We grind steel and iron plates, rings and die blocks for outside customers, and our old machines no longer hold size.
We want a vertical spindle rotary surface grinder for our own shops and sister plants.

1. Volume: 25 machines a year.
2. Work: pieces up to 950 mm across, and batches of parts from 60 mm. Nothing may stand above the face being ground. Overhanging work within a 1,100 mm circle must turn clear.
3. Work is up to 550 mm high and 1,200 kg. Heavy pieces hang from an overhead hoist, which must be able to reach the centre of the work table.
4. Grind wet, and cover the whole work face without resetting the machine. Remove 60 cm³ of mild steel a minute.
5. Finished faces are parallel within 0.02 mm over 900 mm. Our fitters must be able to restore this on site.
6. Hand feed reads to 0.01 mm. Automatic feed stops by itself at a set size. Changing from the lowest to the tallest work takes at most 90 s.
7. Work speeds span at least 7 to 21 rpm.
8. Nobody can reach the wheel while it turns, and it stands within 15 s of a stop. Spray and mist stay inside.
9. Two-shift use. Slideways get oil without the operator's help. Grit can be cleared without draining the coolant.
10. Services: 460 V, three phases, 60 Hz, on a 100 A feeder; air at 6 bar, G1/4.
11. Floor space with all doors shut, including coolant and electrical equipment: 4.0 x 2.4 m. Headroom is 3.5 m in every working position. It stands on a flat floor without a pit.
12. Dry mass: at most 8,000 kg.

The designer's answer:

**What the work demands**

1. *Work table and wheel.* Work of 950 mm needs support to its edge, so the chuck is 1,067 mm across with a 50.8 mm centre hole. To cover that face at one setting, the wheel must span 533.5 − 25.4 = 508 mm. I take 559 mm. With the axes 264 mm apart it passes the centre by 15 mm and the rim by 10 mm.

2. *Power.* Taking 28 J/mm³ for mild steel, 60 cm³/min needs 28 kW. I choose 37 kW at about 714 rpm: 495 N m and 21 m/s at the rim. The cutting force is 495 / 0.2545 = 1.95 kN at the middle of the segments. The structure is designed for three times that, 6 kN, and the chuck for 1,360 kg.

**Getting heavy work past the wheel**

3. *The table slides; the wheel only rises.* The column can then stand still and keep its alignment. Bringing the chuck wholly clear of the wheel guard would take about 260 mm more stroke, and as much more base, ways and enclosure. I stop at 370 mm between buffers. The wheel then overhangs the chuck by about 207 mm at the loading end, so work over roughly 550 mm goes in low, under the raised head.

4. *Access.* The hood slides 440 mm and the door 540 mm. The hood's front then swings out, leaving about 1,070 mm. A 70 mm slot in the roof lets the hoist reach the chuck's centre, and a rubber lip covers it.

**Holding and turning the work**

5. *Magnet, not clamps.* Clamps would stand above the ground face. An electromagnet can also be reversed in shrinking pulses to release the work. Ten coils lie under a one-piece mild steel face with 29 brass rings at 15.9 mm pitch. Only 1.5 mm of steel closes the coil grooves under the rings; it saturates, so the flux goes through the work, and no coolant gets in. I estimate 50 N/cm² on plate. At a friction of 0.15, 260 cm² of contact then holds the full cut. That leaves no margin, so work with little more contact, or less, must be blocked in with steel lower than its finished face. Each machine comes with loose plates for this, sawn from mild steel bar and ground flat: four 12 mm and four 25 mm high, all 300 x 100 mm. Laid round a batch, each lapping the end of the next by 20 mm, four enclose up to 300 − 20 = 280 mm square. Any one of them holds 300 × 50 × 0.15 = 2.25 kN by itself, against the cut's 1.95 kN. Work finished at 12 mm or less needs thinner plates, whose weaker grip is to be tested. These sums cover sliding only. Against tipping, the magnet holds a block 100 mm square with 5 kN × 0.05 m = 250 N m. The full cut exceeds that once the block is about 130 mm high, and low plates hardly help. Lighter cuts or taller supports for such work have to be worked out before release.

6. *A scraped ring carries the chuck.* A rolling slewing ring would add its own run-out to the face. The land, 510 to 670 mm across, sees (13,340 + 6,000) / 148,300 = 0.13 MPa besides the chuck's weight, and runs under oil. Weight alone keeps the chuck down: with plate, coils, brass rings and ring gear it comes to about 950 kg, and resists tipping with 950 × 9.81 × 0.335 = 3,100 N m. A thrust of 6 kN at the rim tips it with 1,190 N m, and the cut across the face, 0.21 m above the centre bush, with 410 N m. On work 550 mm high the second figure grows to 1,480 N m. With the thrust's 1,190 N m that makes 2,670 N m, which the weight still resists.

7. *Four gears behind an inverter.* An inverter alone could give 6 rpm, but the motor's own fan would then run at quarter speed under full torque. Sliding gears give 6.0, 9.6, 14.7 and 23.9 rpm at full motor speed. A bevel box follows the moving table along a splined shaft. The cut at the rim needs 1.95 kN × 0.5335 m = 1,040 N m; fourth gear gives about 1,080 N m. That leaves little for bearing drag, so heavy cuts belong in third.

**Keeping the spindle square and on size**

8. *Motor built round the spindle.* A belt on a 400 mm pulley would pull 495 / 0.2 = 2.5 kN sideways, before its tension. A ten-pole motor has a synchronous speed of 720 rpm at 60 Hz, and needs no gearing; under load it slips a little below that. Two 7224 bearings sit back to back near the wheel, and a sprung 7218 sits above. The 32 mm bore carries coolant to the wheel.

9. *Three feet under the column.* Three points cannot rock. Each M50x1.5 sleeve lifts 0.0042 mm a degree; over the 360 mm from front feet to rear foot that is 0.012 mm/m, fine enough for 0.02 mm over 900 mm.

10. *One screw for every feed.* A 12 mm lead behind a 40:1 worm gives 0.3 mm a handwheel turn and 0.005 mm a dial tick. The rapid motor gives 1,700 / 40 × 12 = 510 mm/min. A slow motor engages by a tooth clutch, and an encoder on the worm shaft ends its feed at size. A spring-applied brake stops the shaft.

**Coolant, grit and people**

11. Hood, door and fixed guards enclose the wheel. Two solenoid locks open only when a monitor finds the wheel at standstill; direct current brakes it. Aprons on the head close the splash wall's cut-out as it moves. An extractor takes the mist.

12. Coolant runs from the sloping trough into a settling pan, whose own sloping floor lets grit be raked out. A timed pump oils the ways.

**Making 25 a year**

- Base, column, saddle and head: GJL-300 iron for damping, cast on foam patterns. These need no draft or permanent tooling, but the hollows need openings to clear the sand, and machined faces need stock. The castings are stress relieved and milled, and most of their sliding faces are scraped.
- Table ways: 42CrMo4, induction hardened and ground.
- Gears: 42CrMo4, hobbed. The fourth sliding gear stands too close to the third for the hob, so it is made separately, pressed on and pinned.
- Spindle: quenched and tempered 42CrMo4, turned, gun-drilled, ground and balanced.
- Feed nut, worm wheel and centre bush: CuSn12 bronze, against steel.
- Guards and tank: mostly 3 mm mild steel, laser cut, bent and welded.
- Windows: 6 mm polycarbonate, routed, screwed into steel frames.

**Bought**

Geared and standard motors, bevel box, bearings, seals, clutch, brakes, encoder, rotary union, segments, pumps, extractor, air cylinder, guard locks and switchgear.

**Order of assembly**

1. Level the base on its four screws; fit ways, traverse shaft and reducer.
2. Lower the saddle with rack and bevel box; fit the gearbox through the base's end.
3. Build and pot the chuck, then lower it onto its land.
4. Set the column, with its feed gearing, on the three sleeves.
5. Build the spindle into the head. Stand the splash wall, lower the head over it, and fit gib and keepers.
6. Fit wheel, guards, hood, door and air duct.
7. Add controls, cabinet, tank and pipes.
8. Square the spindle and grind the chuck in place.

**Check against the brief**

1. Volume: not shown. No large piece needs permanent casting tooling, but the hours for milling, scraping and assembly must still be set against the shops' capacity.
2. Work size: met for 950 mm. Above the chuck's face the tightest fixed guard is 608 mm from its axis, so 1,100 mm turns clear. Grip on 60 mm parts: to be tested. Centred over one core of the magnet, such a part ends 34 − 30 = 4 mm short of the next core on either side, so it grips weakly there and must be blocked in. Parts near 25 mm find dead places and must be blocked in.
3. Height and load: met, 610 mm and 1,360 kg. Holding tall, narrow work against tipping: open, as described under the magnet. Hoist access: met, with the low entry described above.
4. Coverage: met for the whole chuck; overhanging work is ground out to 543 mm from the axis. Removal of 60 cm³/min: to be tested.
5. Parallelism: to be tested. Adjustment on site: met.
6. Dial: met, 0.005 mm. Stop at size: to be tested. Height change: met, 655 mm in 77 s.
7. Speeds: met, 6.0 to 23.9 rpm. The gears are changed only with the chuck at rest.
8. Guarding: met for people on the floor, by fixed guards and two locked ones. The roof's slot and the gap round the head, 2.12 m up, are not safe from someone on a ladder, so this point is missed. The slot needs a steel cover with a third guard lock, shut after each lift; the gap needs a fixed steel wall on the roof, clear of duct and hose, so high that no arm reaches the wheel over it. For the cover, its hinge, a handle within reach from the floor, and the lock's cable and place in the stop circuit have to be worked out. For the wall, it is the line and the height: the coolant hose crosses the roof's edge as the head comes down, and with the head fully up the wheel turns only 0.4 m below the roof. Stopping time: to be tested; I expect about 10 s. Spray and mist: to be tested.
9. Oiling and grit: met. The pan needs clearing daily, and the oiler filling weekly. Two-shift endurance: to be tested.
10. Services: met in running; all circuits together draw about 81 A, and the air inlet is G1/4. The spindle's starting surge on the 100 A feeder: to be tested.
11. Space: met, 3.50 x 2.05 m. It is 2.74 m high with the wheel 280 mm above the chuck, and about 3.10 m with the head fully up. No pit is needed.
12. Mass: to be weighed. The target is 6,600 kg, but the sum of the pieces comes nearer 7,000 kg.

The head follows only 20 mm of segment wear; then the segments must be reset with spacers.

Not yet in the model that follows:

- Slot cover and roof wall: it can't be released without them.

design.py (build123d, millimetres) builds the pieces and their assembly, and ends with product, the parts list, where each made piece names the folder of its shop programs. Its other words: bodies: what moves as one, the first standing still; joins: how the copies of a body hold; joints: a tree, each at 0 in the pose drawn; stops: copies that meet at the end of a range; loops: pins that close a linkage; couples: gears, screws, belts and cables; followers: pushed along until they touch; order: each copy with the way it comes from, and how far; show: about six seconds of the product at work; along: threaded on before the wire is fixed; slings: cloth or cord fast to two bodies; carries: the load of its use; yearly: how many are made in a year; spec: the ratings, loads, sizes and flows of such a product; drives: what moves each axis; tools: tool points with their payload; harnesses: wires and cables with their ends, holds and runs, cut to length; fills: oil, gas, sand, potting or vacuum in a vessel, not drawn; tolerances: datums, sizes and fits that matter, by piece. Part 1 of 11:

FILE: design.py
"""Vertical spindle rotary surface grinder: 559 mm segment wheel over a 1067 mm magnetic chuck."""
import math
from collections import defaultdict, namedtuple
from functools import cache
from itertools import count

from build123d import *


# Frame and guard pieces are drawn from the machine's zero (floor, drain end, centre line). Round pieces are
# drawn about their own axis, and keep the machine's coordinate along it. A pair of sizes is (from, to).

# ---- Base
BASE_L, BASE_Y, BASE_FOOT, DECK_Z = 2450, 660, 20, 930
BASE_WALL, DECK_T, FLOOR_T, RIB_Z = 20, 35, 18, 760
RIM_Y, RIM_Z = 612, 870
WING_X = (-15, 30)  # the side walls' ends, above and below
END_X = 138  # outer face of the end wall
BULKHEAD = (1750, 1775)
FLOOR_Z = (400, 470)  # at the mouth, at the bulkhead
MOUTH_Y = 400
LEVELLERS = [(x, y) for y in (-600, 600) for x in (420, 1890)]
WAY_X, WAY_Y, WAY_W, WAY_Z = (240, 1700), 330, 100, (620, 660)
VEE_Z = (640, 672)  # flanks of the 90 degree vee
RAIL_X, RAIL_AT, RAIL_D = (0, 1790), (-679, 890), 44
TRACK_Z, TRACK_PLAY, GUTTER_X, GUTTER_DEEP = RAIL_AT[1] + 16, 0.75, 1890, (14, 8)
DRIP_X, DRIP_Y, DRIP_Z, SCUPPER, SCUPPERS_X = (200, 1745), (-652, -634), 905, (60, 14), range(500, 1701, 150)  # gutter under hood and door
GEAR_PAD_Y = -678
GEAR_PAD = ((1885, 2400), (320, 720))
SERIAL_PAD, NUMBER_PAD, NUMBER_PAD_T = ((2172, 2226), (823, 857)), ((2095, 2285), (2162, 2262)), 3  # number plates on base and column, cast on
MOUTH_TOP, WING_HOLE = 640, (40, 672)
CORE_HOLE_X, CORE_HOLE_Z = (420, 950, 1480), 260
LIFTING_BAR, HOIST_RINGS, HOIST_THREAD, HOIST_BOSS_T = (CORE_HOLE_X[0], CORE_HOLE_Z), [(-330, 800), (330, 800)], (30, 3.5), 45
GAUGE_X, GAUGE_Y, GAUGE_Z, GAUGE_D, GAUGE_HOSE_D = 2605, -600, (222, 410), 46, 12
TUBE_INSERT = (7.5, 9)  # bore and outside of the sleeve that backs the 12 x 9 nylon tube in its unions
GALLERY_Y, GALLERY_Z = -590, (650, 770)  # the dry cable way inside the front wall
GALLERY_COVER_X, GALLERY_COVER_Z, GALLERY_COVER_EDGE = (415, 720), (715, 830), 12
CONSOLE_HOLES, SWITCH_HOLE, CABINET_HOLE = [(1340, 720), (1710, 720)], (814, 707), (2080, 720)
COVER_W, COVER_Z, COVER_FOLD, COVER_FOLDS, COVER_FLANGE, COVER_TOP, WAY_WIPER_T = 150, (624, 694), 15, 24, 2, 716, 4

# ---- Table
LOAD_X, TABLE_TRAVEL = 750, 370
SADDLE_HALF, SADDLE_R, PAN_Z, LAND_R = 470, 522, (735, 760), (255, 335)
LAND_Z, OVERFLOW_Z, PAN_DRAIN = 803, 815, (-470, 0)  # the oil stands 9 over the land
CHUCK_D, CHUCK_RIM_D, CHUCK_HOLE, CHUCK_STEP = 1067, 1087, 50.8, 8
CHUCK_Z, CHUCK_JOINT_Z, CHUCK_SEAT_Z = 970, 870, 835
POLE_FIRST, POLE_PITCH, POLES, POLE_W, POLE_STRIP, POLE_DEEP = 66, 15.9, 29, 5.1, 5, 20  # 5/8 inch pole spacing
COILS, COIL_SPAN, COIL_W, POLE_WEB, INSULATION = 10, 3, 18, 1.5, 2  # of three steel rings, two stand on a core and one lies over a coil
COIL_ROOF_Z = CHUCK_Z - POLE_DEEP - POLE_WEB
COIL_Z, POTTING_Z, LEAD_WAY_Z = (CHUCK_JOINT_Z + 12, COIL_ROOF_Z - INSULATION), CHUCK_JOINT_Z + 10, CHUCK_JOINT_Z + 14
LEAD_WAY_W, LEAD_WAY_END, CHUCK_HOLE_Z, LIFTING_THREAD, LIFTING_Z = 24, 510, CHUCK_Z - 30, 24, CHUCK_Z - 72
CHUCK_SEAL, RING_PILOT_D, SKIRT_R, SKIRT_Z = (1058, 4), 690, (SADDLE_R + 8, SADDLE_R + 18), 822
JOURNAL_D, JOURNAL_Z, SLIP_RING_D, SLIP_RING_Z = 120, (720, 785), 92, (646, 672)
SLIP_RING_BORE, EARTH_LAND_Z, BRUSH_Z, JOURNAL_LEAD_IN, BUSH_GROOVE, WEEP_AT = 76, 688, (*SLIP_RING_Z, 698), (2.5, 7), (6, 1.5), (0, -55)
WELL_GATE, PAN_GAUGE_ANGLE, PAN_GAUGE_Z, BEVEL_SEAL_GROOVE = (50, 25), 225, 776, (95, 100.4)
HUB_BORE, HUB_SEAL_D, HUB_SEAL_W, JOURNAL_BORE, JOURNAL_END, JOURNAL_PILOT_D = 140, 115, 12, 20, 629, 70
BRUSH_COVER_Z, BRUSH_COVER_R, BRUSH_END = 602, (70, 88), 102
LAND_MID, OIL_GROOVES, RACK_SEAT_Z, FOOT_TOP, SERVICE_X, DOG_Z, DOG_Y = sum(LAND_R) / 2, 8, 630, 705, 140, 795, (SADDLE_R + 4, 622)
DISTRIBUTOR_Z, WAY_PORT_X, WAY_PORT_Z, LAND_PORT_ANGLE, WELL_PORT, OIL_ELBOW_H, OIL_PIPE_D = (711, 731), 90, 688, -50, (190, 120), 14, 4
CHUCK_PINION_Z, STOP_Y, STOP_L, STOP_H = (782, 832), (218, 250), 80, 48
BUFFER_D, BUFFER_L, BUFFER_AT, SENSOR_LEAD = 30, 20, (232, 648), 10  # the braked table comes to rest 14 before each buffer
SERVICE_Z, CABLE_CLAMPS, MAGNET_CABLE_D, OIL_HOSE_D = sum(DISTRIBUTOR_Z) / 2, [(LOAD_X + SERVICE_X - 9, 170), (LOAD_X + 190, 450)], 7, 6
RING_M, RING_TEETH, RING_PINION_TEETH, RING_FACE = 5, 160, 19, 50
RING_CENTRES = RING_M * (RING_TEETH + RING_PINION_TEETH) / 2
RACK_M, RACK_PINION_TEETH, RACK_PITCH_Z, RACK_Y, RACK_HALF = 4, 24, 620, (185, 215), 260
CROSS_X, CROSS_Z = LOAD_X + TABLE_TRAVEL / 2, RACK_PITCH_Z - RACK_M * RACK_PINION_TEETH / 2
REDUCER_SEAT_Y, REDUCER_SIDE, REDUCER_CENTRES, REDUCER_REACH, REDUCER_RATIO = 695, 55, 75, 112.5, 100  # worm box 075
REDUCER_Y, CROSS_BOSS_Y = REDUCER_SEAT_Y + REDUCER_SIDE, 272
CROSS_D, CROSS_BORE, RACK_PINION_Y = 35, 45, (182, 270)
CROSS_KEYS = [(30, 240), (28, REDUCER_Y)]

# ---- Chuck gearbox: the lever picks one of four speeds; the inverter ramps the heavy chuck, and inches it for a change
SPLINE_Z, BEVEL_RATIO = 560, 2
BOX_M, INPUT_TEETH, INPUT_ANGLE = 2.5, (22, 82), -27  # motor pinion and layshaft gear; the motor lies behind and below the layshaft
Speed = namedtuple("Speed", "pinion gear place")  # teeth, and the pinion's place along the layshaft in steps
SPEEDS = {1: Speed(20, 92, 0), 2: Speed(29, 83, -1), 3: Speed(39, 73, 7), 4: Speed(52, 60, 10)}  # 6, 9.6, 14.7 and 23.9 rpm at the chuck
IN_GEAR, FIRST_PINION_X, CHANGE_FACE, CHANGE_STEP = 4, 1876, 16, 18
GEAR_THROW = 2 * CHANGE_STEP  # from one speed to the next: a pair is 4 out of mesh before the next one enters
GEAR_SHIFT = GEAR_THROW * (len(SPEEDS) - 1)
PINION_X = {k: (FIRST_PINION_X + speed.place * CHANGE_STEP, FIRST_PINION_X + speed.place * CHANGE_STEP + CHANGE_FACE) for k, speed in SPEEDS.items()}
GEAR_X = {k: tuple(x + (IN_GEAR - k) * GEAR_THROW for x in span) for k, span in PINION_X.items()}
CLUSTER_X, CLUSTER_D, CLUSTER_COLLAR_D, CLUSTER_SEAT_D, CLUSTER_PIN, CLUSTER_PIN_DEEP = (GEAR_X[2][0], GEAR_X[4][1]), 110, 140, 80, (0, 48), 24
LAY_Z, LAY_BODY_D, LAY_HUB_D, LAY_NOSE_D, LAY_NOSE_L = SPLINE_Z - BOX_M * sum(SPEEDS[1][:2]) / 2, 38, 50, 40, 4
LAY_KEYS, INPUT_GEAR_X, MOTOR_PINION_X, MOTOR_HUB_D = (1848, 2026, 2080), (2076, 2098), (2074, 2119), 48
INPUT_CENTRES = BOX_M * sum(INPUT_TEETH) / 2
CHUCK_MOTOR_AT = (INPUT_CENTRES * math.cos(math.radians(INPUT_ANGLE)), LAY_Z + INPUT_CENTRES * math.sin(math.radians(INPUT_ANGLE)))
BOX_X, BOX_FLOOR_X, BOX_LID_X, NECK_BEARING_X, LONG_SPLINE_X = (BULKHEAD[1] + 20, 2102), 1815, 2122, 1790, (1110, 1715)
BOX_WALL, BOX_GASKET, BOX_FLANGE_X, BOX_BOSS_H, MOTOR_SEAT_X, MOTOR_SEAT_D = 13, 0.5, BOX_X[0], 12, BOX_LID_X + 2, 168
BOX_FLANGE_Y, BOX_SIDE_Y, BOX_Z = 215, -160, (280, 700)
BOX_OUTLINE = [(BOX_SIDE_Y, BOX_Z[0], 45), (192, BOX_Z[0], 45), (192, 400, 100), (125, BOX_Z[1], 100), (BOX_SIDE_Y, BOX_Z[1], 60)]
BOX_BOSSES = [(-158, 661), (-162, 560), (-162, 400), (-110, 278), (25, 278), (182, 455), (146, 615), (0, 702)]
BOX_FILLER, BOX_DRAIN, BOX_DOWELS, BOX_EYE = (1990, BOX_SIDE_Y, 635), (2020, BOX_SIDE_Y, 312), [(-162, 470), (159, 558)], (1920, 0, 722)
LEVER_HUB_Y, LEVER_SEAT_Y, LEVER_KEY_Y, LEVER_PIN_DEEP, CRANK_Y = -822, -814, -790, 22, (-112, -100)
FACE_SEAL_GROOVE, FACE_SEAL_DEEP = (145, 150.4), 1.6
LONG_SPLINE, GEAR_SPLINE = (32, 38, 6), (42, 48, 8)  # ISO 14, eight teeth: root, tip, tooth width
CROSS_PIN_D = 5
TIP_PLAY = 0.4  # the splines centre on their roots
SHIFTER_AT, GEAR_LEVER_ANGLE, GEAR_LEVER_D, LEVER_PIN_R, FORK_PIN_AT = (2055, 630), 40, 16, 33, (2075, 525)
CRANK_ANGLES = [math.degrees(math.atan2(FORK_PIN_AT[0] - shift - SHIFTER_AT[0], SHIFTER_AT[1] - FORK_PIN_AT[1])) for shift in (0, GEAR_SHIFT)]  # from plumb
SHIFT_ANGLE = CRANK_ANGLES[0] - CRANK_ANGLES[1]
FORK_X, FORK_GROOVE, FORK_T, FORK_ROD_AT, FORK_ROD_D, FORK_ROD_DEEP = (GEAR_X[1][1] + GEAR_X[3][0]) / 2, 16, 15.4, (-128, 545), 16, 16
FORK_SLIDE_X, FORK_SLIDE_Y, FORK_SLIDE_Z = (FORK_X - FORK_T / 2, BOX_X[1]), (-143, -113), (512, 578)
DETENT_X, DETENT_BALL, DETENT_GROOVE, DETENT_STROKE = 2064, 6, (4, 13), 2  # the rod's grooves: width, diameter
DETENT_Z = FORK_ROD_AT[1] + FORK_ROD_D / 2 + math.sqrt(DETENT_BALL ** 2 - DETENT_GROOVE[0] ** 2) / 2  # the ball's centre

# ---- Column and feed
COLUMN_X, COLUMN_Y, COLUMN_Z, COLUMN_WALL = (1830, 2430), 335, (945, 2200), 22
COLUMN_WAY_T, COLUMN_GAP_Y, COLUMN_FOOT_Z, SHELF_Z, COLUMN_WEB_X = 50, 225, 1005, 1330, 2170
KEEPER_X, KEEPER_T, KEEPER_W = COLUMN_X[0] + COLUMN_WAY_T, 36, 102
RECESS_X, RECESS_Y, COLUMN_ROOF_Z, APRON_X, APRON_Z = 1935, 292, 2040, COLUMN_X[0] + 15, (965, 1485)
LIMIT_X, LIMIT_PAD_Y, OVERTRAVEL, FEED_CABLE_HOLE, PANEL_CABLE_HOLE, COLUMN_GLAND_X = 1906, 260, 5, (2140, 1580), (2345, 1720), 2130
SUPPORTS, WAY_TOP = [(2000, -430), (2000, 430), (2360, 0)], 2255
FOOT_RIBS_X, FOOT_RIB_Y, FOOT_RIB_Z, HAND_HOLE = [(1938, 1956), (2046, 2068)], 450, 1145, (75, (995, 1240))
ADJUSTER, ADJUSTER_Z, ADJUSTER_NUT = (50, 1.5), (90, 110), (70, 11)  # M50x1.5; ends of thread and hexagon; KM10
WORM_X, WORM_Z = WORM_AT = (2082, 1418)
WORM_M, WORM_D, WORM_HALF, WORM_TEETH, WORM_FACE = 4, 48, 32, 40, 36
FEED_X = WORM_X - (WORM_D + WORM_M * WORM_TEETH) / 2
FEED_D, FEED_LEAD, FEED_NUT_Z = 50, 12, (1345, 1484)  # Tr50x12
FEED_ROOT_D, FEED_SHANK_D, FEED_RELIEF, FEED_SHOULDER, FEED_PIN_Z, STOP_NUT_H = 37, 35, 20, 38, 1860, 14
FEED_STOP_D, FEED_STOP_Z = 61, 1390  # the recess in the nut, whose floor is the head's upper stop
JACK_Y, JACK_TOP, THRUST_Z = 105, 1464, (1352, 1436)
JACK_X, JACK_LID_T, JACK_ROOM_D, JACK_SPIGOT, WORM_CAP_T = (FEED_X - 106, WORM_X + 52), 16, 180, 8, 10
SHIM_T, WORM_CAP_D, ENCODER_D, ENCODER_L, ENCODER_FOOT, ENCODER_BORE, ENCODER_COLLAR = 1, 100, 62, 45, 2, 28, (50, 16)
JACK_CASE_Y, JACK_CASE_Z = (-JACK_Y, JACK_Y - SHIM_T), (SHELF_Z, JACK_TOP - SHIM_T)
RAPID_SEAT_Y, COUPLING_Y = 350, (246, 340)
FEED_BOX_Y, FEED_COVER_Y, FEED_DISC_D = -482, -500, 380
FEED_BOX = [(1945, 1200, 40), (2300, 1170, 30), (2300, 1500, 30), (2255, 1540, 30), (2255, 1660, 30), (1945, 1660, 40)]
TRAP_AT, TRAP_Z, TRAP_D, TRAP_BORE = (2092, -445), (1045, 1205), 42, 16  # the leg takes what the feed gears throw off
SLOW_M, SLOW_GEAR_TEETH, SLOW_PINION_TEETH, SLOW_Y = 1.5, 120, 24, (-395, -380)
CLUTCH_Y, CLUTCH_RING_D, CLUTCH_RING_Y = (-470, -372), 140, (-460, -436)
BRUSH_SHIFT, FEED_WALL, FEED_BACK_Y = (CLUTCH_RING_D - SLIP_RING_D) / 2, 10, -COLUMN_Y - 12
SLOW_MOTOR_Z = WORM_Z + SLOW_M * (SLOW_GEAR_TEETH + SLOW_PINION_TEETH) / 2
HANDWHEEL_D, HANDWHEEL_Y, DIAL_D, DIAL_Y, DIAL_TICKS = 276, -635, 136, (-582, -515), 60
DIAL_W, DIAL_HUB_D, DIAL_SCREW_Y, SHROUD_D, SHROUD_WINDOW = 44, 64, -569, (142, 158), 36
BRAKE_D, BRAKE_BORE, BRAKE_FOOT, BRAKE_SEAT_Y, BRAKE_Y = 100, 28, 15, -167, (-JACK_Y - WORM_CAP_T - 45, -JACK_Y - WORM_CAP_T)
SAFETY_BUSH_D, SAFETY_SLEEVE_D, SAFETY_COLLAR_D, SAFETY_COLLAR_T, SAFETY_DOGS, SAFETY_DOG_H, SAFETY_PUSH = 32, 45, (38, 44), 4, 12, 2, 5
SAFETY_Y = (HANDWHEEL_Y + 5, DIAL_Y[0])  # between the cap and the dial's washer
INDEX_R, INDEX_Y, INDEX_LINE, TICK_W, TICK_L, TICK_DEEP = 105, FEED_COVER_Y - 12, (70, 97), 1, (8, 14), 0.4
CORE_COVER_AT = (2290, 1915)

# ---- Head
SPINDLE_X, WORK_HEIGHT, WORK_CLEAR = 1370, 610, 25  # the new wheel rises so far clear of the highest work
WHEEL_GAP = 280  # the new wheel's face above the chuck, as drawn
WHEEL_WEAR = 20  # the head follows the segments down so far, and stops with the holder 5 above the chuck
HEAD_DOWN, HEAD_UP = WHEEL_GAP + WHEEL_WEAR, WORK_HEIGHT + WORK_CLEAR - WHEEL_GAP
WHEEL_Z = CHUCK_Z + WHEEL_GAP
WHEEL_D, SEGMENTS, SEGMENT_T, SEGMENT_H, WEDGE_START = 559, 5, 50, 125, 250
HOLDER_D, HOLDER_Z = 620, (WHEEL_Z + WHEEL_WEAR + 5, WHEEL_Z + SEGMENT_H)
JAW_ANGLES, JAW_H = (23, 28), 45  # the ring ends below in five jaws with bevelled ends: half a jaw outside and inside
NOSE_Z, REGISTER_Z, REGISTER_PLAY = HOLDER_Z[1] + 35, HOLDER_Z[1] + 5, 0.03
DRUM_D, DRUM_Z, SHIELD_TOP = 530, (1485, 2180), 2275
NECK_Z, NECK_Y, DRUM_FLOOR, SPOKES, VENT_R, VENT_W, VENT_ANGLE, STATOR_DUCT = 1570, 200, 32, 6, 206, 48, 38, (30, 14)
CAP_SPIGOT, CAP_NIP, CAP_SPOT_FACE, SPINDLE_SEAL, SPINDLE_SEAL_Z = 4, 0.5, 1.5, (115, 140, 12), 1600
ROTARY_THREAD, ROTARY_REACH, ROTARY_D, ROTARY_Z, LEAK_HOSE_D, LEAK_Z, LEAK_ANGLE = (35, 1.5), 14, 60, (2348, 2402), 8, 2356, 64
ROTARY_BEARING_D, ROTARY_BEARING_Z = 42, (ROTARY_Z[0] + 2, ROTARY_Z[0] + 16)
HEAD_APRON_X, HEAD_APRON_Y, HEAD_APRON_Z, KEEPER_OIL_Y, KEEPER_TIE_X, KEEPER_TIE_Y = (1702, 1738), 245, 875, 316, 1816, (210, 380)
APRON_FLANGE, APRON_NOTCH_D, APRON_GUIDE_Y, APRON_GUIDE_Z, APRON_GUIDE_T, APRON_PLAY = 25, 104, 226, (940, 1610), 8, 2
TOP_APRON_Y, TOP_APRON_Z, TOP_APRON_T, CABLE_SLOT_AT, CABLE_SLOT, APRON_GLAND = (-260, 392), (1810, 2335), 5, (275, 2070), (114, 42), (150, 1950)
SLIDE_X, SLIDE_Y, SLIDE_Z, BRACKET_Z = 1775, 400, (1270, 1890), (1790, 1890)
KEEPER_Z = (SLIDE_Z[0], SLIDE_Z[1] + 46)  # longer than the head's travel, so that each limit switch trips at one end only
GIB_T, WAY_PLAY, GIB_TAKE_UP, GIB_LUG, GIB_FOOT_Z = (8, 14), 0.05, 10, 15, SLIDE_Z[0] + 50
WAY_MID, WAY_OIL_X, WAY_OIL_Z, SIDE_OIL_Z, BRACKET_Y = (COLUMN_GAP_Y + COLUMN_Y) / 2, 1792, SLIDE_Z[1] - 40, 1775, 70
SLING_HOLE_D, SLING_HOLES, SLING_LUG_Z, SLING_LUG = 50, [(1670, -250), (1670, 250)], 1735, [(1480, -195), (1620, -300, 30), (1720, -300, 30)]
HEAD_WIPER, GREASE_Z, GREASE_ANGLE, GREASE_R = (24, 110, 5), (1577, 2208, 2390), 203, (92, 250)
STATOR_D, STATOR_BORE, AIR_GAP, STACK_Z, STATOR_SLOTS, ROTOR_BARS, BAR_D, BAR_R, ROTOR_SEAT_D = 480, 340, 1, (1750, 2030), 60, 44, 14, 158, 110
END_WINDING_D, UPPER_BEARING_Z, BEARING_COVER_Z, SPINDLE_TOP, SPINDLE_TOP_D, SPINDLE_BORE = STATOR_BORE + 92, 2200, (2254, 2264), 2330, 86, 32
FAN_T, FAN_BLADES, FAN_PITCH, FAN_HUB_D, FAN_R, FAN_SPOKE, FAN_CHORD = 4, 6, 30, 150, (110, 205), 36, 64
BAND_D, BAND_Z, BAND_T, BAND_PLAY = 650, (WHEEL_Z + 15, DRUM_Z[0] + 30), 4, 0.6
BAND_LIFT, BAND_SCREW_Z, BAND_SCREWS, BAND_RELIEF = 100, DRUM_Z[0] + 12, range(72, 360, 72), (55, 1440)  # relief for the neck: half angle, level
CAP_D, CAP_TOP, CAP_WALL, CAP_EDGE, CAP_BEAD, INLET_Z = 524, 2420, 8, 24, (4, 18), 2372
INLET_RISE, CAP_SEATS = 35, {"Inlet gland": 28, "Leak gland": 11}  # the hose leaves upward, and clears the roof with the head down
DUCT_X, DUCT_Z, DUCT_L, DUCT_W, DUCT_H, DUCT_T, DUCT_EDGE, DUCT_RISE = 1935, 2532, 735, 400, 316, 2, 16, 3

# ---- Guards
SHEET, PANE_GASKET, PANE, PANE_FRAME = 3, 1.6, 6, 6  # the gasket of 2 as it is squeezed
GLAZING = SHEET + PANE_GASKET + PANE
GUARD_X, GUARD_Z, SHOULDER_R = (END_X - SHEET, 380), (700, 1655), 100
HOOD_X, HOOD_Y, HOOD_EAVE, HOOD_RIDGE_X, HOOD_TOP = 383, (-640, 530), 1869, 650, 2116
HOOD_TRAVEL = 440  # its ridge then stands at the head's drum
FLAP_HINGE, FLAP_HINGE_Z, FLAP_SWING, KNUCKLE_D, KNUCKLE_L = (826, -634), (1080, 1900), 90, 12, 50  # the hood's front swings out for large work
HOOD_POST_X, HOOD_POST_Z, HOOD_POST, CROSS_BEAM, HOOD_BEAM_AT, HEADER_T = 853, (990, 2113), (40, 25, 2.5), (50, 50, 5), (633, 2035), 10
HOOD_BACK_X, REAR_CUT_X, REAR_BAFFLE_X, ROOF_X, CRANE_SLOT_X, CRANE_SLOT_END = 1005, 930, 992, 640, (722, 792), 60
HOOD_WINDOW = [(475, 1500), (729, 1500), (729, 1971), (589, 1971), (475, 1860)]
HOOD_SLOPE = math.degrees(math.atan2(HOOD_TOP - HOOD_EAVE, HOOD_RIDGE_X - HOOD_X))
HATCH_L, HATCH_W = 284, 720
HOOD_ROD_AT, HOOD_ROD_D, CARRIAGE_X, POST_T = (580, 1678), 40, (450, 700), 30
CYLINDER_AT, CYLINDER_X, HOOD_ARM_X = (740, 1421), (-700, 45), (460, 472)
DOOR_X, DOOR_Y, DOOR_Z, DOOR_WAIST_X = (785, 1816), -690, (917, 2124), 1753
DOOR_TRAVEL, DOOR_RETURN_Y, WIPER_Y, WIPER_Z, WIPER_STRIP_T, WIPER_NOTCH = 540, -646, -683, (936, 2110), 8, (15, 5)
DOOR_WINDOW = [(1161, 1299), (1657, 1299), (1657, 1829), (1161, 1829)]
DOOR_ARM_X, DOOR_ARM_Z, HANDLE_AT, HANDLE_D = (1130, 1614), (1105, 2037), (1103, -744), 22
DOOR_ROD_AT, DOOR_ROD_D, DOOR_GUIDE_L, LUG_T = (-665, 2085), 20, 300, 15
SPLASH_X, SPLASH_Y, ROOF_Z, GUIDE_FEET = 1757, NECK_Y + 15, 2122, [(1482, -615), (1620, -615)]
LEDGE_T, LEDGE_Z, LEDGE_EDGE_Y, LEDGE_EDGE_X, LEDGE_GAP = 4, (952, 968), 560, 310, 10  # it falls toward the chuck, and stays under its face
LEDGE_X, LEDGE_FRONT_Y, LEDGE_NOTCH_Y, LEDGE_FOOT, LEDGE_SCREW_Z = (END_X + LEDGE_T, SPLASH_X - 3), -470, 340, DECK_Z + 8, DECK_Z + 17
END_PLATE_Y, END_PLATE_Z = 150, (1000, 1330)  # the end ledge's upright leg: it is high in front of this
BLANKED = [(-615, 1478), (-233, 994)]  # the lower one clears the ledge's bend
SPLASH_PLATE_X, SPLASH_PLATE_Y, SPLASH_PLATE_Z = (895, 990), -615, (DECK_Z + 6, 1010, 1220)  # bend and free edge; foot, shoulder and top
SILL_Z, SIDE_GUARD_X, SIDE_GUARD_Y, SIDE_GUARD_Z = NECK_Z - HEAD_DOWN - 8, 1938, (-500, -455), (DECK_Z + 7, 2100)
DUCT_NOTCH, CABLE_NOTCH, BACK_GUARD_X, BACK_GUARD_Z = (-240, 2015), (385, 1725), (2378, 2410), (DECK_Z + 18, 2000)
DRIP_LIP_X, DRIP_LIP, DRIP_LIP_T = (802, DOOR_WAIST_X), [(-647, DECK_Z + 6), (-647, 968), (DOOR_Y + SHEET, 1000), (DOOR_Y + SHEET, 1016)], 2
JAMB_Y, JAMB_Z, FLANGE_GAP_Y = -666, (1017, 2048), -528  # the splash wall's edge behind the door, its seal, and the end of its top flange
FLAP_FRAME_X, FLAP_FRAME_W, STRIKE_X, STRIKE_Y, STRIKE_H, STRIKE_HOLE, STRIKE_END = (267, 282), 25, (240, 260), (-633, -480), 45, 24, 24
ROLLER, ROLLER_COLLAR = (20, 52, 15), 5  # ball bearing 6304, and the land for its pin's weld
HOOD_ROLLERS = [(HOOD_POST_X, HOOD_Y[0] + SHEET, DECK_Z + ROLLER[1] / 2)]
HOOD_ROLLERS += [(HOOD_POST_X + 50, HOOD_Y[0] + SHEET, ROOF_Z - ROLLER[1] / 2)]  # carries the roof's free corner
DOOR_ROLLERS = [(x, DOOR_Y + SHEET, TRACK_Z + ROLLER[1] / 2) for x in (840, 1160)]
DRESSER_AT, DRESSER_ARM, DRESSER_PARK, DRESSER_SWING, DRESSER_D = (1700, -470), 350, 199, 74, 40
DRESSER_HUB_Z, DIAMOND_Z = (WHEEL_Z - 65, WHEEL_Z - 35), (WHEEL_Z - 132, WHEEL_Z)
DRESSER_LUG_X, DRESSER_LUG_Z, DRESSER_RIB_H = 1595, (NECK_Z + 25, NECK_Z + 65), 70
ACTUATOR_W, ACTUATOR_D, ACTUATOR_H, ACTUATOR_FOOT, ACTUATOR_SHAFT = 86, 76, 120, 8, (16, 18)
QUILL_D, QUILL_SEAT_D, QUILL_BORE, QUILL_MOUTH, DRESSER_SEAL = 75, 66, 42, 54, (DRESSER_D, 62, 8)
LOCK_W, LOCK_L, LOCK_H, LOCK_FOOT, LOCK_GAP, DOOR_LOCK_AT, HOOD_LOCK_Z = 40, 190, 38, 25, 8, (-640, 1990), 1500

# ---- Controls and services
CONSOLE_X, CONSOLE_Y, CONSOLE_Z = (980, 1780), -785, (655, 838)
CONSOLE_COVERS, BUTTON_PLATE_X = [(998, 1145), (1530, 1745)], (1158, 1520)
CONSOLE_COVER_Z, BUTTON_PLATE_Z, CONSOLE_FACES = (682, 816), (669, 825), (CONSOLE_Y + PANE_GASKET, -BASE_Y - PANE_GASKET)  # a gasket lies on each face
BUTTON_X, BUTTON_PITCH, BUTTON_Z = 1198, 70, (786, 714)
GEAR_COVER_X, GEAR_COVER_Y, GEAR_COVER_Z, GEAR_COVER_EDGE, GEAR_BOSS_Y = (1935, 2385), -715, (385, 697), 20, -765
SWITCH_BOX_X, SWITCH_BOX_Z, SWITCH_LID_Y = (762, 866), (648, 765), (-720, -716)
PANEL_X, PANEL_Y, PANEL_Z = (2265, 2600), (-480, -420), (1545, 2155)
PANEL_POST_X, PANEL_POST_Y, PANEL_POST_T = (2340, 2420), (-545, -485), 4
PANEL_POST_Z, POST_WEB_X, POST_WEB_GAP = (DECK_Z + 10, PANEL_Z[0] - 10), PANEL_POST_X[0] + 28, 4  # the web stops short of the column, which is adjusted
CONTROLLER_X, CONTROLLER_Y, CONTROLLER_Z = (2215, 2432), -572, (1671, 1880)
SELECTORS = [(2393, 1638), (2503, 1638)]
VALVE_X, VALVE_AT, VALVE_SWING, VALVE_LEVER_X, VALVE_LEVER_L = (2170, 2325), (-590, 1115), 45, 2339, 250
VALVE_STEM_D, VALVE_GRIP_L, VALVE_TANG = 16, 120, (10, 60)
SIGHT_X, SIGHT_Z, SIGHT_D, SIGHT_CAP_D = 2258, (1184, 1280), (44, 54), 92
VALVE_PORT_X, VALVE_PLUG_X, VALVE_PLUG_D, COOLANT_HOLE, COOLANT_PIPE = (2228, 2268), (2245, 2300), 56, (2200, 440), (20, 2)
SUPPLY_HOSE, BRANCH_HOSE, TAIL_L, HOSE_STOP, HOSE_SQUEEZE = (25, 33), (19, 24), 45, 8, 1  # bore and outside
VALVE_BOX_X, VALVE_BOX_Y, VALVE_BOX_Z = -20, (-275, -140), (1338, 1507)
AIR_INLET = (-636, 895)
TANK_X, TANK_Y, TANK_H, TANK_FLOOR, TANK_DECK = (-785, 1290), (-490, 1080), 450, 4, 8
PUMP_BAY = [(420, TANK_Y[1]), (510, 1170), (TANK_X[1], 1170)]
WEIR_Y, TANK_NECK_Y, TANK_LEG_X, TANK_LEG_Y, TANK_SPLASH_Z, LID_X = 490, 550, 15, 680, 620, -420
TANK_FRONT_Z, PAN_SLOPE_X, PAN_SLOPE, PAN_RIM_W = 560, -672, 69, 35  # the pan's sides rise at this angle, and are flanged
TRAY_Z, OVERFLOW = (320, 258), ((-62, 105), (276, 436))  # the pan's floor at its far end and under the drain
WEIR_PORT = [(-740, 40, 20), (90, 40, 20), (90, 240, 20), (-740, 296, 20)]
LID_HANDLE, TANK_EYE = (140, 75, 18, 10), (110, 90, 50, 10)  # span, height, bend radius, rod
PUMP_AT, STANDPIPE_AT = (700, 1010), (1140, 1060)
MIST_D, MIST_WALL, MIST_PORT, MIST_TILT, MIST_LEG, EXTRACTOR_Z = 130, 2, (330, 1265), 20, 150, 2180
HOSE_OUT, HOSE_BACK, HOSE_PITCH, HOSE_CUFF = 120, 260, 20, 60
BAFFLE_X, TANK_DRAIN, OIL_PUMP_AT, TABLE_GLANDS = 380, (-600, 32), (1350, 600), [(1115, 560), (1160, 560)]
MAGNET_BOX_D, MAGNET_BOX_H, MAGNET_BOX_WALL = 50, 48, 3
CABINET_X, CABINET_Y, CABINET_Z, CABINET_T, CABINET_SWING = (1500, 2400), 980, (520, 2000), 2, 110
CABINET_HINGE, CABINET_DOOR_Y, LATCHES_AT = (CABINET_X[1] + 12, CABINET_Y + 12), CABINET_Y + 22, [(1555, 820), (1555, 1700)]
CABINET_RIM, CABINET_LIP_Y, CABINET_FOAM = 25, CABINET_Y + 16, 6  # the lip sinks 2 into the door's foam
PLATE_X, PLATE_Y, PLATE_Z, SPINDLE_ENTRY, LOOM_Z, GLAND_ROW_Z = (1540, 2360), (682, 685), (940, 1780), (2300, 845), 900, 1940
DECK_GLAND, LOCK_CABLE_Y, MAINS_X = (1790, -622), -650, SPINDLE_ENTRY[0]
STRIPS_AT = [(1760, 1060), (CABINET_HOLE[0], 1060), (2000, 1730), (MAINS_X, 1600)]  # X1 to X4
DUCTS_X, DUCTS_Z, WIRE_DUCT, DUCT_SLOT, RISER_X = (1590, 2190), (1150, 1425, 1645), (50, 80), (25, 15), (1553, 2226)
GEAR_ROW_Z, DIN_RAIL_L, DIN_RAIL_X, HANDLE_SHAFT_H = (1287, 1535), 300, (1736, 2040), 70
ISOLATOR_Z, STARTER_Z, BOARD_X, INVERTER_X, EARTH_BAR_AT, TRANSFORMER_AT = 1080, 1370, 1960, 2115, (1920, 965), (1627, 690)
BOND_WAYS, BOND_Z, DOOR_BOND_AT, RING_LUG_T = (-42, 18), 830, [(2200, 920), (2330, 760)], 1
BOARD_W, BOARD_H, BOARD_T, BOARD_HOLE_EDGE, SPACER_L = 120, 150, 1.6, 8, 15
BOARD_PLUGS = {"J1": (-24, -1, ["260V L", "260V N"]), "J2": (24, -1, ["MAGNET1", "MAGNET2"]), "J3": (0, 1, ["+24V", "0V", "MAGNETISE", "GRIPPED"])}  # x, edge, nets
TERMINAL_PAD_X, TERMINAL_BOX_Z, TERMINAL_BOX_W, TERMINAL_WELL, CLEAT_Z = 1645, 2070, 170, (50, 40), (1650, 1865)
SPINDLE_CABLE_D, MOTOR_CABLE_D, CLEAT_H, TIE_H, TIE_FOOT = 24, 8, 25, 10, 3

# ---- Catalogue sizes
Motor = namedtuple("Motor", "flange circle thread spigot shaft reach key key_top body length box gland_side")
IEC80 = Motor(120, 100, 6, 80, 19, 40, 6, 21.5, 156, 297, 124, 1)  # form B14; with its brake
IEC90 = Motor(140, 115, 8, 95, 24, 50, 8, 27, 174, 254, 134, -1)  # the short frame, 90S
IEC100 = Motor(160, 130, 8, 110, 28, 60, 8, 31, 196, 312, 150, -1)
Terminals = namedtuple("Terminals", "ways pitch wide high")
STRIP, POWER_STRIP = Terminals(32, 6.2, 48, 47), Terminals(4, 16, 60, 66)
STRIPS = [STRIP] * 3 + [POWER_STRIP]
Module = namedtuple("Module", "wide high deep shoulder ways pitch")  # switchgear, with a row of terminals above and below
BREAKER, CONTACTOR, STARTER = Module(45, 90, 97, 62, 3, 14), Module(45, 78, 92, 62, 3, 14), Module(90, 200, 190, 90, 3, 22)
ISOLATOR, INVERTER, END_CLAMP = Module(110, 160, 130, 110, 3, 30), Module(130, 150, 165, 140, 12, 8), Module(8, 46, 36, 26, 1, 6)
POWER_SUPPLY, SAFETY_RELAY, LOGIC = Module(40, 124, 120, 100, 3, 7.5), Module(45, 100, 120, 90, 6, 6), Module(160, 100, 80, 56, 24, 5.08)
B7224, B7218, B7206 = (120, 215, 40), (90, 160, 30), (30, 62, 16)  # bore, outside, width
B6208, B51216 = (40, 80, 18), (80, 115, 28)
CLEAR = {4: 4.5, 5: 5.5, 6: 6.6, 8: 9, 10: 11, 12: 13.5, 16: 17.5, 20: 22, 24: 26}
CAP_HEAD = {4: (7, 3), 5: (8.5, 4), 6: (10, 5), 8: (13, 6), 10: (16, 8), 12: (18, 10), 16: (24, 14), 20: (30, 17)}  # head, socket
HEXAGON = {5: (8, 3.5, 4.7), 6: (10, 4, 5.2), 8: (13, 5.3, 6.8), 10: (16, 6.4, 8.4), 12: (18, 7.5, 10.8), 24: (36, 15, 21.5)}  # flats, head, nut
COARSE = {4: 0.7, 5: 0.8, 6: 1, 8: 1.25, 10: 1.5, 12: 1.75, 16: 2, 20: 2.5, 24: 3}
M8X1, M10X1, M16X15, M18X1, M20X15, M22X15, M40X15 = (8, 1), (10, 1), (16, 1.5), (18, 1), (20, 1.5), (22, 1.5), (40, 1.5)  # diameter, pitch
G18, G14, G12, G34, G1, G114 = (9.73, 0.907), (13.16, 1.337), (20.96, 1.814), (26.44, 1.814), (33.25, 2.309), (41.91, 2.309)  # ISO 228
Circlip = namedtuple("Circlip", "thick groove slot wide")
CIRCLIPS = {20: Circlip(1.2, 19, 1.3, 2.6), 40: Circlip(1.75, 37.5, 1.85, 4.4),  # DIN 471
            80: Circlip(2.5, 83.5, 2.65, -7)}  # DIN 472
PAD, OIL_HOLE_D, WIPE = 5, 5, 0.5  # height of machined pads on castings, drilled oil ways, how far a wiper is pressed
WAVE_GAP = 3
PRESS, SEAT, RUN = 0.04, 0.015, 0.05  # on the diameter: press fit, bearing seat, running fit


# ---- Places
def on_plate(x, z):
    """A seat on the cabinet's mounting plate; its y points down."""
    return Pos(x, PLATE_Y[1], z) * ALONG_Y


def on_rail(rail, *modules):
    """Seats side by side about the middle of a rail."""
    edges = [sum(module.wide for module in modules[:k]) for k in range(len(modules) + 1)]
    return [rail * Pos((left + right - edges[-1]) / 2, 0, 0) for left, right in zip(edges, edges[1:])]


UP, DOWN, LEFT, RIGHT, FRONT, BACK = (0, 0, 1), (0, 0, -1), (-1, 0, 0), (1, 0, 0), (0, -1, 0), (0, 1, 0)
ZERO = Location()
TABLE, SPINDLE, FEED = Pos(LOAD_X, 0, 0), Pos(SPINDLE_X, 0, 0), Pos(FEED_X, 0, 0)
BEVEL, SPLINE, CHUCK_MOTOR = Pos(LOAD_X + RING_CENTRES, 0, 0), Pos(0, 0, SPLINE_Z), Pos(0, *CHUCK_MOTOR_AT)
LAYSHAFT = Pos(0, 0, LAY_Z)
CROSS, REDUCER = Pos(CROSS_X, 0, CROSS_Z), Pos(CROSS_X, REDUCER_Y, CROSS_Z)
WORM, SLOW = Pos(WORM_X, 0, WORM_Z), Pos(WORM_X, 0, SLOW_MOTOR_Z)
SHIFTER, DRESSER = Pos(SHIFTER_AT[0], 0, SHIFTER_AT[1]), Pos(*DRESSER_AT, 0)
ALONG_X, ALONG_Y, TO_FRONT, FLIP = Rot(0, 90, 0), Rot(-90, 0, 0), Rot(90, 0, 0), Rot(180, 0, 0)
TRAVERSE_MOTOR_SEAT = Plane((CROSS_X - REDUCER_REACH, REDUCER_Y, CROSS_Z + REDUCER_CENTRES), BACK, RIGHT).location
CHUCK_MOTOR_SEAT = Plane((MOTOR_SEAT_X, *CHUCK_MOTOR_AT), FRONT, LEFT).location
RAPID_MOTOR_SEAT = Plane((WORM_X, RAPID_SEAT_Y, WORM_Z), RIGHT, FRONT).location
DUCT = Pos(DUCT_X, 0, DUCT_Z) * Rot(0, -DUCT_RISE, 0)
INLET, CAP_SEAT_Y = SPINDLE * Rot(0, 0, 6), CAP_D / 2 + 1
LEAK = INLET * Rot(0, 0, LEAK_ANGLE)
GREASER = SPINDLE * Rot(0, 0, GREASE_ANGLE) * Pos(CAP_D / 2, 0, GREASE_Z[2]) * ALONG_X
HATCH = Pos((HOOD_X + HOOD_RIDGE_X) / 2, sum(HOOD_Y) / 2, (HOOD_EAVE + HOOD_TOP) / 2) * Rot(0, -HOOD_SLOPE, 0) * Pos(-14, 0, 0)
MIST = Pos(MIST_PORT[0], BASE_Y, MIST_PORT[1]) * Rot(0, -MIST_TILT, 0)
WEDGES = [SPINDLE * Rot(0, 0, WEDGE_START + k * 360 / SEGMENTS) for k in range(SEGMENTS)]
BUTTONS = [Pos(BUTTON_X + k * BUTTON_PITCH, CONSOLE_Y - SHEET, z) * TO_FRONT for z in BUTTON_Z for k in range(5)]
SELECTOR_SEATS = [Pos(x, PANEL_Y[0], z) * TO_FRONT for x, z in SELECTORS]
BUFFER_X = (LOAD_X - RACK_HALF - BUFFER_L, LOAD_X + TABLE_TRAVEL + RACK_HALF + BUFFER_L)
STOP_X = (BUFFER_X[0] - STOP_L / 2, BUFFER_X[1] + STOP_L / 2)
TROUGH_X, BEVEL_X = (END_X + BASE_WALL, BULKHEAD[0]), LOAD_X + RING_CENTRES
WAY_COVER_X = [(TROUGH_X[0], LOAD_X - SADDLE_HALF - WAY_WIPER_T), (LOAD_X + SADDLE_HALF + WAY_WIPER_T, TROUGH_X[1])]
PARKED = DRESSER * Rot(0, 0, DRESSER_PARK)
ACTUATOR, ENCODER = DRESSER * Pos(0, 0, DRESSER_LUG_Z[1]), WORM * Pos(0, JACK_Y + WORM_CAP_T, 0) * ALONG_Y
DOOR_LOCK = Plane((SPLASH_X + SHEET, *DOOR_LOCK_AT), BACK, RIGHT).location
HOOD_LOCK = Plane((HOOD_ARM_X[0] - LOCK_GAP - LOCK_W / 2, BASE_Y, HOOD_LOCK_Z), LEFT, BACK).location
TONGUE_LUG_X = SPLASH_X + SHEET + LOCK_H + LOCK_GAP
TONGUES = [Pos(TONGUE_LUG_X, *DOOR_LOCK_AT) * Rot(0, -90, 0), Pos(HOOD_ARM_X[0], BASE_Y + LOCK_H / 2, HOOD_LOCK_Z) * Rot(0, -90, 0)]
OIL_PUMP = Pos(OIL_PUMP_AT[0], BASE_Y, OIL_PUMP_AT[1])
ROD_POST_X = (CARRIAGE_X[0] - POST_T / 2, CARRIAGE_X[1] + HOOD_TRAVEL + POST_T / 2)
TRACK_Y = (DOOR_Y + SHEET + ROLLER_COLLAR - TRACK_PLAY, DOOR_Y + SHEET + ROLLER_COLLAR + ROLLER[2] + TRACK_PLAY)
DOOR_LUG_X = (SPLASH_X - DOOR_GUIDE_L - DOOR_TRAVEL - LUG_T, SPLASH_X)
LEDGE_L = (LEDGE_X[1] - LEDGE_X[0]) / 2  # two lengths, so that it can be lifted out past the wheel
REAR_LEDGES = [Pos(LEDGE_X[0] + (k + 0.5) * LEDGE_L, 0, 0) for k in range(2)]
GEAR_LEVER = Pos(0, LEVER_HUB_Y + 20, 0) * Rot(0, 90 - GEAR_LEVER_ANGLE, 0)
WORM_KEYS = [(24, 271), (25, -447), (20, -605), (BRAKE_BORE, -143)]  # coupling, clutch, handwheel, brake
FEED_COLLAR_Z = FEED_STOP_Z - HEAD_UP
PAIR_Z = (DRUM_Z[0] + CAP_SPIGOT, DRUM_Z[0] + CAP_SPIGOT + 2 * B7224[2])
KEEPERS = [Pos(KEEPER_X + WAY_PLAY, 0, sum(KEEPER_Z) / 2) * Rot(a, 0, 0) * Pos(0, SLIDE_Y, 0) for a in (0, 180)]
CORE_COVERS = [ZERO, Pos(0, 0, 2 * CORE_COVER_AT[1]) * FLIP]
HEAD_WIPERS = [Pos(COLUMN_X[0], y, z) * side for z, side in zip(SLIDE_Z, (FLIP, ZERO)) for y in (-WAY_MID, WAY_MID)]
HEAD_OILER = Pos(SLIDE_X + 23 - SERVICE_X, 0, SLIDE_Z[1] - DISTRIBUTOR_Z[0])
CLUTCH_BRUSHES = [WORM * Pos(BRUSH_SHIFT, y, 0) * Rot(0, 0, -90) for y in CLUTCH_RING_Y]
BRUSH_POST_X = tuple(WORM_X + BRUSH_SHIFT + r for r in (75, BRUSH_COVER_R[1]))
PIPE_CLIP_AT = (VALVE_PORT_X[1], SUPPORTS[0][1], RIB_Z - 18)
LATCHES = [Pos(x, CABINET_DOOR_Y - CABINET_T, z) * ALONG_Y for x, z in LATCHES_AT]
MAIN_HANDLE = Pos(CABINET_X[1], PLATE_Y[1] + HANDLE_SHAFT_H, ISOLATOR_Z) * ALONG_X
WASH_AT, WASH_D, WASH_END, WASH_INLET = (706, -706), 21.3, 2078, (700, 1980)
HOOD_GABLE = [(HOOD_RIDGE_X, HOOD_TOP, 2 * SHEET), (HOOD_X, HOOD_EAVE, 2 * SHEET)]
CONTROLLER = Pos(sum(CONTROLLER_X) / 2, CONTROLLER_Y, sum(CONTROLLER_Z) / 2) * TO_FRONT
AIR_COCK_AT, CONDUIT_AT, AIR_LINE_X, AIR_LINE_Z, FILTER_X = (92, -200), (33, -200), 95, (1385, 1485), -95
TANK_WALL_Z, TANK_TOP = (TANK_FLOOR, TANK_H), TANK_H + TANK_DECK
CLEAN_SIDE = [(END_X, TANK_NECK_Y), (TANK_LEG_X, TANK_NECK_Y), (TANK_LEG_X, TANK_LEG_Y), (TANK_X[1], TANK_LEG_Y), *PUMP_BAY[::-1]]
HOSE_BACK_Y = STANDPIPE_AT[1] - BASE_Y
HOSE_TURN_X = -MIST_LEG - HOSE_OUT
HOSE_CLIPS = [(HOSE_CUFF / 2 - MIST_LEG, MIST_LEG), (HOSE_TURN_X + HOSE_BACK - HOSE_CUFF / 2, HOSE_BACK_Y)]
STANDPIPE_D, STANDPIPE_WALL, BRANCH_END = 168, 3, (STANDPIPE_AT[0] - MIST_PORT[0]) / math.cos(math.radians(MIST_TILT))

EXTRACTOR = Pos(*STANDPIPE_AT, EXTRACTOR_Z)
PUMP = Pos(*PUMP_AT, TANK_TOP)
PUMP_TEE = PUMP * Pos(95, 0, 37) * ALONG_X
CYLINDER = Pos(0, *CYLINDER_AT)
CONDUIT_END = (-615, 674)  # into the cable gallery
STRIP_SEATS = [on_plate(*at) for at in STRIPS_AT]
DIN_RAILS = [on_plate(DIN_RAIL_X[k], GEAR_ROW_Z[row]) for k, row in ((0, 0), (0, 1), (1, 1))]
LOGIC_ROW, CONTACTOR_ROW, BREAKER_ROW = [on_rail(rail, END_CLAMP, *modules, END_CLAMP) for rail, modules in zip(
    DIN_RAILS, ([POWER_SUPPLY, SAFETY_RELAY, LOGIC], [CONTACTOR] * 6, [BREAKER] * 6))]
ISOLATOR_SEAT, STARTER_SEAT, EARTH_BAR = on_plate(MAINS_X, ISOLATOR_Z), on_plate(MAINS_X, STARTER_Z), on_plate(*EARTH_BAR_AT)
INVERTER_SEAT, BOARD_SEAT = on_plate(INVERTER_X, GEAR_ROW_Z[0]), on_plate(BOARD_X, GEAR_ROW_Z[0]) * Pos(0, 0, SPACER_L)
TRANSFORMER = Pos(TRANSFORMER_AT[0], BASE_Y + CABINET_T, TRANSFORMER_AT[1]) * ALONG_Y
TERMINAL_BOX, STUD_L = Pos(TERMINAL_PAD_X, 0, TERMINAL_BOX_Z) * ALONG_X, PLATE_Y[0] - BASE_Y - CABINET_T
EARTH_STUDS = [Pos(EARTH_BAR_AT[0] + BOND_WAYS[0], BASE_Y + CABINET_T, BOND_Z) * ALONG_Y, Pos(*DOOR_BOND_AT[0], CABINET_Z[0] + CABINET_T),
               Pos(DOOR_BOND_AT[1][0], CABINET_DOOR_Y - CABINET_T, DOOR_BOND_AT[1][1]) * TO_FRONT]  # the cabinet's back, floor and door
CLEATS = [Pos(*at, z) * side for at, side in (((SLIDE_X + 35, SLIDE_Y), ALONG_Y), ((SPINDLE_ENTRY[0], BASE_Y), TO_FRONT)) for z in CLEAT_Z]
HOSE_CLEAT = Pos(VALVE_PORT_X[0], COLUMN_Y - COLUMN_WALL, 2250) * TO_FRONT
HOSE_RISER = (VALVE_PORT_X[0], COLUMN_Y - COLUMN_WALL - 32)
TIES = {name: Plane(at, along, way).location for name, at, along, way in (
    *[(f"rear{k + 1}", (x, BASE_Y, LOOM_Z), RIGHT, BACK) for k, x in enumerate((540, 880, 1250))],
    *[(f"room{k + 1}", (BULKHEAD[1], y, CABINET_HOLE[1]), BACK, RIGHT) for k, y in enumerate((-450, 0, 400))],
    ("room4", (CABINET_HOLE[0] + 150, BASE_Y - BASE_WALL, 620), UP, FRONT),
    *[(f"wall{k + 1}", (SPLASH_X + SHEET, *at), DOWN, RIGHT) for k, at in enumerate(((LOCK_CABLE_Y, 1640), (LOCK_CABLE_Y, 1330), (DECK_GLAND[1], 1050)))],
    *[(f"guard{k + 1}", (980, BASE_Y, z), UP, BACK) for k, z in enumerate((1150, 1600))],
    ("column1", (COLUMN_WEB_X, 0, 1600), BACK, LEFT), ("column2", (COLUMN_WEB_X, 190, GLAND_ROW_Z), BACK, LEFT), ("column3", (COLUMN_WEB_X, -200, 1500), UP, LEFT),
    ("column4", (COLUMN_WEB_X, 140, 1560), FRONT, LEFT),
    ("feed", (2225, FEED_BACK_Y, 1500), UP, FRONT), ("slide", (1862, SLIDE_Y, SIDE_OIL_Z), DOWN, BACK), ("splash", (SPLASH_X + SHEET, 600, 1780), DOWN, RIGHT),
    ("gib", (WAY_OIL_X, 40 - SLIDE_Y, SLIDE_Z[1]), FRONT, UP), ("gib line", (WAY_OIL_X, -150, SLIDE_Z[1]), FRONT, UP),
    ("slide top", (WAY_OIL_X, SLIDE_Y - 50, SLIDE_Z[1]), FRONT, UP),
    *[(f"keeper{k + 1}", (KEEPER_TIE_X, y, SLIDE_Z[1]), BACK, UP) for k, y in enumerate(side * y for side in (1, -1) for y in KEEPER_TIE_Y)],
    *[(f"oil{k + 1}", (x, BASE_Y, z), along, BACK) for k, (x, z, along) in enumerate(((1470, 1150, UP), (1470, 1550, UP), (1470, 1950, UP), (1680, 2060, RIGHT)))],
    *[(f"riser{k + 1}", (x, PLATE_Y[1], GEAR_ROW_Z[0]), UP, BACK) for k, x in enumerate(RISER_X)],
    ("riser3", (RISER_X[0], PLATE_Y[1], GEAR_ROW_Z[1]), UP, BACK),
    ("neck1", (DRESSER_AT[0], -NECK_Y, 1830), UP, FRONT), ("neck2", (DRESSER_AT[0], 110, SLIDE_Z[1]), BACK, UP),
    ("apron1", (SLIDE_X, APRON_GLAND[0], 2060), UP, RIGHT), ("apron2", (SLIDE_X, 370, 2160), BACK, RIGHT))}
HEAD_TIES = ("slide", "gib", "keeper", "neck")
GUARD_TIES, WALL_TIES = ([at for name, at in TIES.items() if name.startswith(where)] for where in (("guard", "oil"), ("wall", "splash")))

# ---- Screws: each row gives the screws, the clearance holes over its grip and the tapped holes beyond it.
# Those in turning or wetted parts are set in thread-locking sealant.
Row = namedtuple("Row", "standard d length grip seats")


def facing(way, points):
    return [Plane(point, z_dir=way).location for point in points]


def circle(r, number, start=0, about=(0, 0)):
    turns = [math.radians(start + k * 360 / number) for k in range(number)]
    return [(about[0] + r * math.cos(a), about[1] + r * math.sin(a)) for a in turns]


def on(way, level, places):
    """Seats on a face that looks along an axis; places are given in the other two."""
    k = [abs(v) for v in way].index(1)
    return facing(way, [(*p[:k], level, *p[k:]) for p in places])


def grid(us, vs):
    return [(u, v) for u in us for v in vs]


def both(half, middle=0):
    return middle - half, middle + half


def inset(span, by):
    return span[0] + by, span[1] - by


def feet(seat, module):
    """Four screws through the base plate of a piece of switchgear."""
    return [seat * Pos(*at, 4) for at in grid(both(module.wide / 2 - 9), both(module.high / 2 + 8))]


BOARD_HOLES = grid(both(BOARD_W / 2 - BOARD_HOLE_EDGE), both(BOARD_H / 2 - BOARD_HOLE_EDGE))
CAP, BUTTON_HEAD, HEX, GRUB = "ISO4762", "ISO7380", "ISO4017", "ISO4026"
CHUCK_AXIS, WHEEL_AXIS = (LOAD_X, 0), (SPINDLE_X, 0)
STRIKES = [Pos(sum(STRIKE_X) / 2, y, z) * Rot(0, 0, turn)  # each about its bolt: on the deck, and under the end guard's top
           for y, z, turn in zip(inset(STRIKE_Y, STRIKE_END), inset((DECK_Z, GUARD_Z[1] - SHEET), STRIKE_H / 2), (0, 180))]
LAND_PORT, SPLINE_COVER_HOLES = circle(LAND_MID, 1, LAND_PORT_ANGLE)[0], circle(56, 4, 45, (0, SPLINE_Z))
WORM_CAP_HOLES = circle(42, 4, 45, WORM_AT)
WAY_COVER_HOLES = grid([y + k for y in (-WAY_Y, WAY_Y) for k in (-45, 45)], [COVER_TOP - 9])
SCREWS = {
    "Levelling screw": Row(HEX, 24, 60, 0, on(UP, 70, LEVELLERS)),
    "Way screw": Row(CAP, 12, 35, 16, on(UP, WAY_Z[0] + 16, grid(range(340, 1531, 170), (-WAY_Y, WAY_Y)))),
    "Stop screw": Row(CAP, 10, 60, 37, on(UP, WAY_Z[0] + 37, grid([x + k for x in STOP_X for k in (-15, 15)], [sum(STOP_Y) / 2]))),
